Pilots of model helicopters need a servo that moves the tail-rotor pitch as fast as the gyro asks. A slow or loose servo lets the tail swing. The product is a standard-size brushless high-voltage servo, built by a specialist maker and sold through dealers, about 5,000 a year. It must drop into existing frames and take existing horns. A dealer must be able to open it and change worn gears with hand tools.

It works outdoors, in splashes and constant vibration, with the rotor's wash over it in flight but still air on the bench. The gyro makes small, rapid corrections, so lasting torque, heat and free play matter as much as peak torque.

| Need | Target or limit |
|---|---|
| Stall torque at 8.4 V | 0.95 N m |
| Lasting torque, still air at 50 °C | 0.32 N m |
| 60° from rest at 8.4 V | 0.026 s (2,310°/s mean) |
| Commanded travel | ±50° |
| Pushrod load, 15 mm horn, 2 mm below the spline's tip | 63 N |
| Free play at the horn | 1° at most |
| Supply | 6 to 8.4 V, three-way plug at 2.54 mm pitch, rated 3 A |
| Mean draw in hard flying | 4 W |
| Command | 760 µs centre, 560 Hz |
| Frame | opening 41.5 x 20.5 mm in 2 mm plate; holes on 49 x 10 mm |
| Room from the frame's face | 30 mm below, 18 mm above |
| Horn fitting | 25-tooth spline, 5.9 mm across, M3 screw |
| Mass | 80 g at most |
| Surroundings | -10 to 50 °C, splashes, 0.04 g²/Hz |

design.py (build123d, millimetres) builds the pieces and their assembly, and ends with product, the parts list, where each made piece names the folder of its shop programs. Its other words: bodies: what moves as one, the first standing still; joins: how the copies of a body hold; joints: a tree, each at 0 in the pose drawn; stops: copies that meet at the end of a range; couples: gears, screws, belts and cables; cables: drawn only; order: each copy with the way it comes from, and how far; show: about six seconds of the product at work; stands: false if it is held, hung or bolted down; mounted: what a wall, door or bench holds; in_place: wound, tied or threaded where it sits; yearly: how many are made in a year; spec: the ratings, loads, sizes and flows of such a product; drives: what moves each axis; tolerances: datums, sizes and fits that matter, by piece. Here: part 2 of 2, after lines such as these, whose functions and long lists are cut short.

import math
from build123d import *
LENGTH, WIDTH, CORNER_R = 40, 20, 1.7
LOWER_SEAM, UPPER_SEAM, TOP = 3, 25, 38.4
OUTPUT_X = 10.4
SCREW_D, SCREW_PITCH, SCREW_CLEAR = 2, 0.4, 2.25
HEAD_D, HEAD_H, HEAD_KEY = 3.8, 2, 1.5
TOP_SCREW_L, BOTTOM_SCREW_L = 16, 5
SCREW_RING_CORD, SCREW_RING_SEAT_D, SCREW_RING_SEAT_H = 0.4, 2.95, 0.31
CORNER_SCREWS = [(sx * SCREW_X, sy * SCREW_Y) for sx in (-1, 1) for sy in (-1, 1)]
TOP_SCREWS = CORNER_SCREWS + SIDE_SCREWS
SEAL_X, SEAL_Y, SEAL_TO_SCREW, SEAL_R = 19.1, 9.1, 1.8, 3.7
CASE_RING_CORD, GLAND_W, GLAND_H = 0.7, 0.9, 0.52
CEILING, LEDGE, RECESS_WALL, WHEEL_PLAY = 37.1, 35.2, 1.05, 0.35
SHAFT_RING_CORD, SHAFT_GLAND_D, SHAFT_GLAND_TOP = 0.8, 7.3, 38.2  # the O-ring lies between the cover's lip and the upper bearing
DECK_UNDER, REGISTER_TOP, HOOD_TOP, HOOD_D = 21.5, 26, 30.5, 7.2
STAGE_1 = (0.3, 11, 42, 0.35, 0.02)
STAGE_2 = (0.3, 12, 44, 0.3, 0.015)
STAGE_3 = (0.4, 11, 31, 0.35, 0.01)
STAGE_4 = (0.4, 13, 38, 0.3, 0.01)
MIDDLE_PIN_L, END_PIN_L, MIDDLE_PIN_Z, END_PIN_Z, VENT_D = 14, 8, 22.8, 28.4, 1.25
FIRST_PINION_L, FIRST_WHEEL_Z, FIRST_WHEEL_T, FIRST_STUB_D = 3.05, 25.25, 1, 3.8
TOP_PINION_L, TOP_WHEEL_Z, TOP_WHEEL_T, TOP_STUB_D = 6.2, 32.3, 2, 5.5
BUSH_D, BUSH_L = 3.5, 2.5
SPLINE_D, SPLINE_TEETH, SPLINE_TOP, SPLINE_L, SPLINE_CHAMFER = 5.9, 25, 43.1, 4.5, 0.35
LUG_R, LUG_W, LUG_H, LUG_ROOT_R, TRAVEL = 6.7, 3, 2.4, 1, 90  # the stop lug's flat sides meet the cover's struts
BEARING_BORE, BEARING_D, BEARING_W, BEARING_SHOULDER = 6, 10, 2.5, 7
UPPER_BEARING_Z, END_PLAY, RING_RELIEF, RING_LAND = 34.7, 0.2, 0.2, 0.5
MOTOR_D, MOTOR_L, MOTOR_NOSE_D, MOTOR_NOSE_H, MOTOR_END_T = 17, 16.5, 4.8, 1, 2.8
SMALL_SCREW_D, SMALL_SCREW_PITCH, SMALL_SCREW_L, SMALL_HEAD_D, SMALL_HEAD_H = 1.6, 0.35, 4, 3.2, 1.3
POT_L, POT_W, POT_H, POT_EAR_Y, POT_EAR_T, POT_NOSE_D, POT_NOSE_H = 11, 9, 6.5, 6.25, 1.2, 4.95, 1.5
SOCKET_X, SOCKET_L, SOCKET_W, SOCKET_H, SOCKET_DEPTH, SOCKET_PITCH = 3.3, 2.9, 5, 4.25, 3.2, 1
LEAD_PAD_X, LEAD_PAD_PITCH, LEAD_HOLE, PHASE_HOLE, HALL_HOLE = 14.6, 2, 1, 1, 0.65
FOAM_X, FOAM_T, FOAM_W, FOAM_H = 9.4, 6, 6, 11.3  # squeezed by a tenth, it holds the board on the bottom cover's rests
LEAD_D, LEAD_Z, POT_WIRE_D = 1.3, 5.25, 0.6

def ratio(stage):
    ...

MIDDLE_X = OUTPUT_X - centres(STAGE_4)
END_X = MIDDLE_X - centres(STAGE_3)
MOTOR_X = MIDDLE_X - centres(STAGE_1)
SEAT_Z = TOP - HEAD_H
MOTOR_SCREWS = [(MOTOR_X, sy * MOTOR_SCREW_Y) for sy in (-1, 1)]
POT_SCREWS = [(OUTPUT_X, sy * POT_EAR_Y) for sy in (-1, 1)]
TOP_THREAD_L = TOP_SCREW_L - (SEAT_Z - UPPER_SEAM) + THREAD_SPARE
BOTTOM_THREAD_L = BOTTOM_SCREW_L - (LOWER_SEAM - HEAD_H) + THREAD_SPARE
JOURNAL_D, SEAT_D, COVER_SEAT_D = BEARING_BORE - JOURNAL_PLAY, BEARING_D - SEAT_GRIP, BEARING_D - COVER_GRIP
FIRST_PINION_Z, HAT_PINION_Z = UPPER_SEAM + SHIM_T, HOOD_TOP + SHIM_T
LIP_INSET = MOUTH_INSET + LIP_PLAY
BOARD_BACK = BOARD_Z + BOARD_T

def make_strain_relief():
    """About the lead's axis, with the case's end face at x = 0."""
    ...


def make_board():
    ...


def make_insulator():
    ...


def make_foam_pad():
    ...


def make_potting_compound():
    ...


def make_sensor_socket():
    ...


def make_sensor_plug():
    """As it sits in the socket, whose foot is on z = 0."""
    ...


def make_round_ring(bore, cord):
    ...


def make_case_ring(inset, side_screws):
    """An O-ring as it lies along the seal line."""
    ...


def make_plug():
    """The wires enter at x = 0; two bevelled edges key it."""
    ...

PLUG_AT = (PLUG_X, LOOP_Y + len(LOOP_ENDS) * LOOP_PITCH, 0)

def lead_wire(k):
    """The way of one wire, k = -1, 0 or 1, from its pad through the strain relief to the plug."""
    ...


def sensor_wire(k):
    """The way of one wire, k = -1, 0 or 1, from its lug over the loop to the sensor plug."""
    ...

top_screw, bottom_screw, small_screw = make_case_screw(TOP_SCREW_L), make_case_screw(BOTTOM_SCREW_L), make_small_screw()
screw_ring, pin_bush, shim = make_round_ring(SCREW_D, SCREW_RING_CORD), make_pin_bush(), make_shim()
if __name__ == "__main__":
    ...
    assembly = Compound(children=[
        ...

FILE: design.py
        *[Location((x, y, DECK_UNDER - POT_EAR_T), (180, 0, 0)) * small_screw for x, y in POT_SCREWS],  # Potentiometer screw, thread lock
        Location((0, 0, BOARD_BACK), (180, 0, 0)) * make_board(),  # Driver board-1
        Location((SOCKET_X, 0, BOARD_BACK)) * make_sensor_socket(),  # Sensor socket-1
        Location((SOCKET_X, 0, BOARD_BACK)) * make_sensor_plug(),  # Sensor plug-1
        Location((LEAD_PAD_X, 0, BOARD_BACK)) * make_potting_compound(),  # Potting compound-1
        Location((0, 0, BOARD_BACK)) * make_insulator(),  # Insulator-1
        Location((FOAM_X - FOAM_T / 2, 0, BOARD_BACK + FOAM_H / 2), (0, 90, 0)) * make_foam_pad(),  # Foam pad-1
        Location((LENGTH / 2, 0, LEAD_Z)) * make_strain_relief(),  # Strain relief-1
        Location(PLUG_AT) * make_plug(),  # Plug-1
        *[Location((x, y, SEAT_Z)) * top_screw for x, y in TOP_SCREWS],  # Top screw, thread lock
        *[Location((x, y, HEAD_H), (180, 0, 0)) * bottom_screw for x, y in CORNER_SCREWS],  # Bottom screw, thread lock
        *[Location((x, y, SEAT_Z - SCREW_RING_SEAT_H / 2)) * screw_ring for x, y in TOP_SCREWS],  # Screw O-ring
        *[Location((x, y, HEAD_H + SCREW_RING_SEAT_H / 2)) * screw_ring for x, y in CORNER_SCREWS],  # Screw O-ring
        Location((0, 0, UPPER_SEAM - GLAND_H / 2)) * make_case_ring(0, True),  # Upper case O-ring-1
        Location((0, 0, LOWER_SEAM + GLAND_H / 2)) * make_case_ring(LIP_INSET - CASE_RING_CORD / 2, False),  # Lower case O-ring-1
        Location((OUTPUT_X, 0, SHAFT_GLAND_TOP - SHAFT_RING_CORD / 2)) * make_round_ring(BEARING_BORE, SHAFT_RING_CORD),  # Shaft O-ring-1
    ])


def copies(name, first, last):
    return [f"{name}-{n}" for n in range(first, last + 1)]


def put(names, way, travel):
    return {"put": [names] if isinstance(names, str) else names, "from": way, "travel": travel}


def thread(d, pitch, start, end):
    return {"male": False, "d": d, "pitch": pitch, "from": start, "to": end}


def dowel(length):
    return {"bought": f"hardened dowel pin 2 m6 x {length}, steel, ISO 8734", "material": "hardened steel, 60 HRC", "finish": "ground steel", "grams": round(0.0245 * length, 2)}


def hinge(name, x, z):
    return {"name": name, "type": "hinge", "on": "case", "moves": name, "at": [x, 0, z], "axis": [0, 0, 1]}


ABOVE, BELOW = [0, 0, 1], [0, 0, -1]
MOTOR = "brushless slotted inner-rotor motor 17 x 16.5, stepped shaft with knurled end, plastic end cap, Hall sensors, 8.4 V, 54000 rpm, 0.3 ohm, rated 2.4 A, peak 0.012 N m"
POTENTIOMETER = "servo potentiometer 5k linear, 220 degrees, flatted shaft 3"
MR106 = "ball bearing MR106, 6 x 10 x 2.5"
RED = "#c8323a plastic"

product = {
    "name": "Brushless high-voltage tail-rotor servo, standard size",
    "yearly": 5000,
    "pieces": {
        "Middle case": {"folder": "middle_case", "material": "aluminium 6061-T6", "finish": "polished aluminium",  # bright from the cutter under a thin clear anodise
                        "threads": [*[thread(SCREW_D, SCREW_PITCH, [x, y, UPPER_SEAM], [x, y, UPPER_SEAM - TOP_THREAD_L]) for x, y in TOP_SCREWS],
                                    *[thread(SCREW_D, SCREW_PITCH, [x, y, LOWER_SEAM], [x, y, LOWER_SEAM + BOTTOM_THREAD_L]) for x, y in CORNER_SCREWS],
                                    *[thread(SMALL_SCREW_D, SMALL_SCREW_PITCH, [x, y, DECK_UNDER], [x, y, REGISTER_TOP]) for x, y in POT_SCREWS]]},
        "Top cover": {"folder": "top_cover", "material": "PA6-GF30", "finish": RED},
        "Bottom cover": {"folder": "bottom_cover", "material": "PA6-GF30", "finish": RED},
        "Label": {"folder": "label", "material": "PET", "finish": "black plastic"},  # oriented polyester film, as is the insulator, good to 150 C
        "Output gear": {"folder": "output_gear", "material": "stainless steel 420", "finish": "stainless steel"},
        "Sensor insert": {"folder": "sensor_insert", "material": "acetal (POM)", "finish": "white plastic"},
        "Top wheel": {"folder": "top_wheel", "material": "alloy steel 42CrMo4", "finish": "steel"},
        "Top pinion": {"folder": "top_pinion", "material": "case-hardening steel 16MnCr5", "finish": "steel"},
        "Hat wheel": {"folder": "hat_wheel", "material": "case-hardening steel 16MnCr5", "finish": "steel"},
        "Hat pinion": {"folder": "hat_pinion", "material": "case-hardening steel 16MnCr5", "finish": "steel"},
        "First wheel": {"folder": "first_wheel", "material": "alloy steel 42CrMo4", "finish": "steel"},
        "First pinion": {"folder": "first_pinion", "material": "case-hardening steel 16MnCr5", "finish": "steel"},
        "Motor pinion": {"folder": "motor_pinion", "material": "alloy steel 42CrMo4", "finish": "steel"},
        "Pin bush": {"folder": "pin_bush", "material": "phosphor bronze", "finish": "bronze"},
        "Driver board": {"folder": "driver_board", "material": "FR4"},
        "Insulator": {"folder": "insulator", "material": "PET", "finish": "clear"},
        "Foam pad": {"folder": "foam_pad", "material": "foam", "finish": "dark grey foam"},  # firm silicone sponge, good to 200 C
        "Strain relief": {"folder": "strain_relief", "material": "rubber NBR", "finish": "black rubber"},
        "Middle gear pin": dowel(MIDDLE_PIN_L),
        "End gear pin": dowel(END_PIN_L),
        "Thrust shim": {"bought": "shim washer 2.1 x 4 x 0.1, hardened spring steel", "material": "spring steel", "finish": "steel", "grams": 0.007},
        "Bearing inner ring": {"bought": MR106, "material": "bearing steel", "finish": "steel", "grams": 0.2},
        "Bearing outer ring": {"bought": MR106, "material": "bearing steel", "finish": "steel", "grams": 0.4},
        "Motor stator": {"bought": MOTOR, "material": "steel and copper", "finish": "nickel", "grams": 17,
                         "threads": [thread(SMALL_SCREW_D, SMALL_SCREW_PITCH, [0, y, 0], [0, y, -MOTOR_END_T]) for _, y in MOTOR_SCREWS]},
        "Motor rotor": {"bought": MOTOR, "material": "steel and neodymium magnet", "finish": "steel", "grams": 2.3},
        "Potentiometer body": {"bought": POTENTIOMETER, "material": "PBT", "finish": "black plastic", "grams": 0.9},
        "Potentiometer shaft": {"bought": POTENTIOMETER, "material": "brass", "finish": "brass", "grams": 0.8},
        "Sensor socket": {"bought": "JST SH socket BM03B-SRSS-TB, 3 ways at 1.0, keyed, 1 A", "material": "PA9T", "finish": "white plastic", "grams": 0.08},
        "Sensor plug": {"bought": "JST SH plug SHR-03V-S, 3 ways at 1.0, keyed, 1 A", "material": "PBT", "finish": "white plastic", "grams": 0.06},
        "Potting compound": {"bought": "RTV silicone potting compound, neutral cure", "material": "silicone", "finish": "white rubber", "grams": 0.06},
        "Plug": {"bought": "JR servo plug, 3 ways at 2.54, keyed, 3 A", "material": "PA66", "finish": "black plastic", "grams": 0.5},
        "Top screw, thread lock": {"bought": f"ISO4762 M2x{TOP_SCREW_L}", "finish": "blackened steel"},
        "Bottom screw, thread lock": {"bought": f"ISO4762 M2x{BOTTOM_SCREW_L}", "finish": "blackened steel"},
        "Motor screw, thread lock": {"bought": f"ISO7045 M1.6x{SMALL_SCREW_L}"},
        "Potentiometer screw, thread lock": {"bought": f"ISO7045 M1.6x{SMALL_SCREW_L}"},
        "Screw O-ring": {"bought": "O-ring 2 x 0.4, NBR", "material": "rubber NBR", "finish": "black rubber", "grams": 0.001},
        "Upper case O-ring": {"bought": "O-ring 31 x 0.7, NBR", "material": "rubber NBR", "finish": "black rubber", "grams": 0.04},
        "Lower case O-ring": {"bought": "O-ring 29 x 0.7, NBR", "material": "rubber NBR", "finish": "black rubber", "grams": 0.03},
        "Shaft O-ring": {"bought": "O-ring 6 x 0.8, NBR", "material": "rubber NBR", "finish": "black rubber", "grams": 0.01},
    },
    "bodies": {
        "case": ["Middle case-1"],
        "output": ["Output gear-1", "Sensor insert-1", "Bearing inner ring-2", "Bearing outer ring-1", "Potentiometer shaft-1"],
        "top gear": ["Top wheel-1", "Top pinion-1"],
        "hat gear": ["Hat wheel-1", "Hat pinion-1"],
        "first gear": ["First wheel-1", "First pinion-1"],
        "rotor": ["Motor rotor-1", "Motor pinion-1"],
    },
    "joins": [
        ["Top wheel-1", "Top pinion-1", "press"], ["Hat wheel-1", "Hat pinion-1", "press"], ["First wheel-1", "First pinion-1", "press"],
        ["Motor pinion-1", "Motor rotor-1", "press"], ["Sensor insert-1", "Output gear-1", "press"],
        ["Potentiometer shaft-1", "Sensor insert-1", "press"],
        ["Bearing outer ring-2", "Top cover-1", "press"], ["Bearing outer ring-1", "Output gear-1", "press"],
        ["Middle gear pin-1", "Middle case-1", "press"], ["End gear pin-1", "Middle case-1", "press"],
        ["Pin bush-1", "Top cover-1", "press"], ["Pin bush-2", "Top cover-1", "press"],
        ["Driver board-1", "Motor stator-1", "solder"], ["Sensor socket-1", "Driver board-1", "solder"], ["Sensor plug-1", "Sensor socket-1", "press"],
        ["Potting compound-1", "Driver board-1", "glue"],  # it cures in place and sticks by itself
        ["Label-1", "Top cover-1", "glue"], ["Foam pad-1", "Potentiometer body-1", "glue"],  # both are self-adhesive
    ],
    "joints": [
        {**hinge("output", OUTPUT_X, UPPER_BEARING_Z), "range": [-TRAVEL, TRAVEL]},  # the gyro commands 50 degrees each way
        hinge("top gear", MIDDLE_X, TOP_WHEEL_Z), hinge("hat gear", END_X, HAT_PINION_Z), hinge("first gear", MIDDLE_X, FIRST_WHEEL_Z), hinge("rotor", MOTOR_X, DECK_UNDER),
    ],
    "stops": [{"joint": "output", "at": end, "between": ["Output gear-1", "Top cover-1"]} for end in (-TRAVEL, TRAVEL)],
    "couples": [
        {"follows": "top gear", "drive": "output", "ratio": -ratio(STAGE_4), "between": ["Top pinion-1", "Output gear-1"]},
        {"follows": "hat gear", "drive": "top gear", "ratio": -ratio(STAGE_3), "between": ["Hat pinion-1", "Top wheel-1"]},
        {"follows": "first gear", "drive": "hat gear", "ratio": -ratio(STAGE_2), "between": ["First pinion-1", "Hat wheel-1"]},
        {"follows": "rotor", "drive": "first gear", "ratio": -ratio(STAGE_1), "between": ["Motor pinion-1", "First wheel-1"]},
    ],
    # 115.3:1, at about 78%. The motor gives 1.49 mN m an ampere, so its 8 A make 1.07 N m against the rated stall of 135 oz-in.
    # Rotor and gears are 0.094 g cm2 at the motor: from rest and within both current limits, 60 degrees take 0.025 s at 8.4 V, 0.028 at 7.4 and 0.033 at 6.
    # The lasting torque takes 2.4 A in the winding and leaves 2.5 W in the case, which then reaches 79 C in still air of 50 C.
    "drives": [{"joint": "output", "by": ["Motor stator-1", "Motor rotor-1"], "rated": 0.32, "peak": 0.95, "speed": 2310, "brake": False}],
    # Rails: VBAT, 6 to 8.4 V, 3 A at most, from the receiver through the lead's red and brown wires (22 AWG) to J1;
    #        VM, the same behind shunt R15, for the bridges. At stall they pulse a third of the time: 8 A in the winding are 2.7 A in the plug;
    #        +3V3, 30 mA, from regulator U5, for the controller, the current amplifier, the Hall sensors and the potentiometer.
    # Motor: phases from half-bridges Q1 to Q6 (gate drivers U2 to U4) through three pins soldered in J2; Hall sensors through five pins in J3 to U1.
    # Potentiometer: three wires to the plug in J4, the wiper to U1's converter. Command: the orange wire to J1, 760 us at 560 Hz, to U1's timer.
    # Limits: U6 reads the shunt, and at 3 A its comparator stops the bridges through the break input of U1's timer. R21 is a thermistor between the motor's pins.
    #        R22 draws an open wiper out of range, so that the servo brakes instead of running onto its stop.
    # U1's firmware, which is not written here, keeps the pulses within 8 A of the motor's own voltage, also in a reversal, and cuts the drive back over 85 C.
    # There is no brake and no stop button: without supply the output is free.
    "cables": [
        *[{"d": LEAD_D, "finish": f"{colour} plastic", "through": lead_wire(k)} for k, colour in ((-1, "brown"), (0, "red"), (1, "orange"))],
        *[{"d": POT_WIRE_D, "finish": f"{colour} plastic", "through": sensor_wire(k)} for k, colour in ((-1, "green"), (0, "yellow"), (1, "red"))],
    ],
    "order": [
        {"put": ["Middle case-1"]},
        put(["Middle gear pin-1", "End gear pin-1"], ABOVE, 16),
        put(["Potentiometer body-1", "Potentiometer shaft-1"], BELOW, 32),
        put(copies("Potentiometer screw, thread lock", 1, 2), BELOW, 24),
        put("Foam pad-1", BELOW, 18),
        # motor and board are soldered together on the bench, plugged to the potentiometer at the case's mouth, and go in and come out as one
        {"group": "board", "steps": [{"put": ["Driver board-1"]}, put("Sensor socket-1", ABOVE, 3), {"put": ["Potting compound-1"], "in_place": "poured"}]},
        {"group": "motor", "steps": [{"put": ["Motor stator-1", "Motor rotor-1"]}, put("Motor pinion-1", ABOVE, 4), put("Insulator-1", BELOW, 4), put("@board", BELOW, 10),
                                     put("Sensor plug-1", ABOVE, 5)]},
        put("@motor", BELOW, 26),  # heat-conducting paste fills the play round the can and is not drawn
        put(copies("Motor screw, thread lock", 1, 2), ABOVE, 18),
        put("Strain relief-1", BELOW, 7),  # it is slid over the wires before they are soldered, and comes in with the board
        {"group": "bottom cover", "steps": [{"put": ["Bottom cover-1"]}, put("Lower case O-ring-1", ABOVE, 3)]},
        put("@bottom cover", BELOW, 4),
        put(copies("Screw O-ring", 7, 10), BELOW, 4),
        put(copies("Bottom screw, thread lock", 1, 4), BELOW, 9),
        put("Thrust shim-1", ABOVE, 14),
        # quench and press close a pinion's bore by up to 0.01, so each is lapped by hand to an H7 plug gauge once its wheel is on
        {"group": "first gear", "steps": [{"put": ["First wheel-1"]}, put("First pinion-1", ABOVE, 3)]},
        put("@first gear", ABOVE, 14),  # pins, teeth and the shaft's O-ring get grease, which is not drawn
        put("Thrust shim-2", ABOVE, 8),
        {"group": "hat gear", "steps": [{"put": ["Hat wheel-1"]}, put("Hat pinion-1", ABOVE, 3)]},
        put("@hat gear", ABOVE, 12),
        put("Thrust shim-3", ABOVE, 10),
        # the potentiometer's flats stand in plain view and are turned to the centre before the output goes on
        {"group": "output", "steps": [{"put": ["Output gear-1"]}, put("Sensor insert-1", BELOW, 7), put(["Bearing inner ring-1", "Bearing outer ring-1"], BELOW, 4)]},
        put("@output", ABOVE, 12),
        {"group": "top gear", "steps": [{"put": ["Top pinion-1"]}, put("Top wheel-1", ABOVE, 3)]},
        put("@top gear", ABOVE, 17),
        put("Upper case O-ring-1", ABOVE, 20),
        {"group": "top cover", "steps": [{"put": ["Top cover-1"]}, put(copies("Pin bush", 1, 2), BELOW, 14), put("Shaft O-ring-1", BELOW, 15),
                                         put(["Bearing inner ring-2", "Bearing outer ring-2"], BELOW, 14)]},
        put("@top cover", ABOVE, 20),
        put(copies("Screw O-ring", 1, 6), ABOVE, 9),
        put(copies("Top screw, thread lock", 1, 6), ABOVE, 24),
        put("Label-1", ABOVE, 6),
        put("Plug-1", ABOVE, 5),  # the lead is bought with its plug crimped on
    ],
    "tolerances": {
        "Top cover": {"datums": [[0, SEAL_Y + GLAND_H, UPPER_SEAM], [OUTPUT_X, 0, UPPER_BEARING_Z + 1], [END_X, 0, CEILING - 1]],
                      "features": [{"at": [OUTPUT_X, 0, UPPER_BEARING_Z + 1], "d": COVER_SEAT_D, "size": "H7"},
                                   *[{"at": [x, 0, CEILING - 1], "d": BUSH_D, "position": 0.03} for x in (MIDDLE_X, END_X)]]},
    },
    "show": [{"move": {"output": angle}, "seconds": seconds} for angle, seconds in ((50, 0.9), (-50, 1.4), (15, 0.7), (-15, 0.5), (50, 1.2), (0, 1.2))],
    "stands": False, "mounted": ["Top cover-1"],
    "spec": {"grams": 66,
             "size": [None, None, SPLINE_TOP], "volts": 8.4, "watts": 4,  # mean draw in flight, where the rotor's wash cools the case, estimated
             "use": "vehicle, outdoor", "celsius": [-10, 50], "g2_per_hz": 0.04,  # on a model helicopter, estimated
             "loads": [{"joint": "output", "newton_metres": 0.95}, {"on": "Output gear-1", "newtons": 63, "way": [0, 1, 0], "at": [OUTPUT_X, 0, SPLINE_TOP - 2]}]},
}
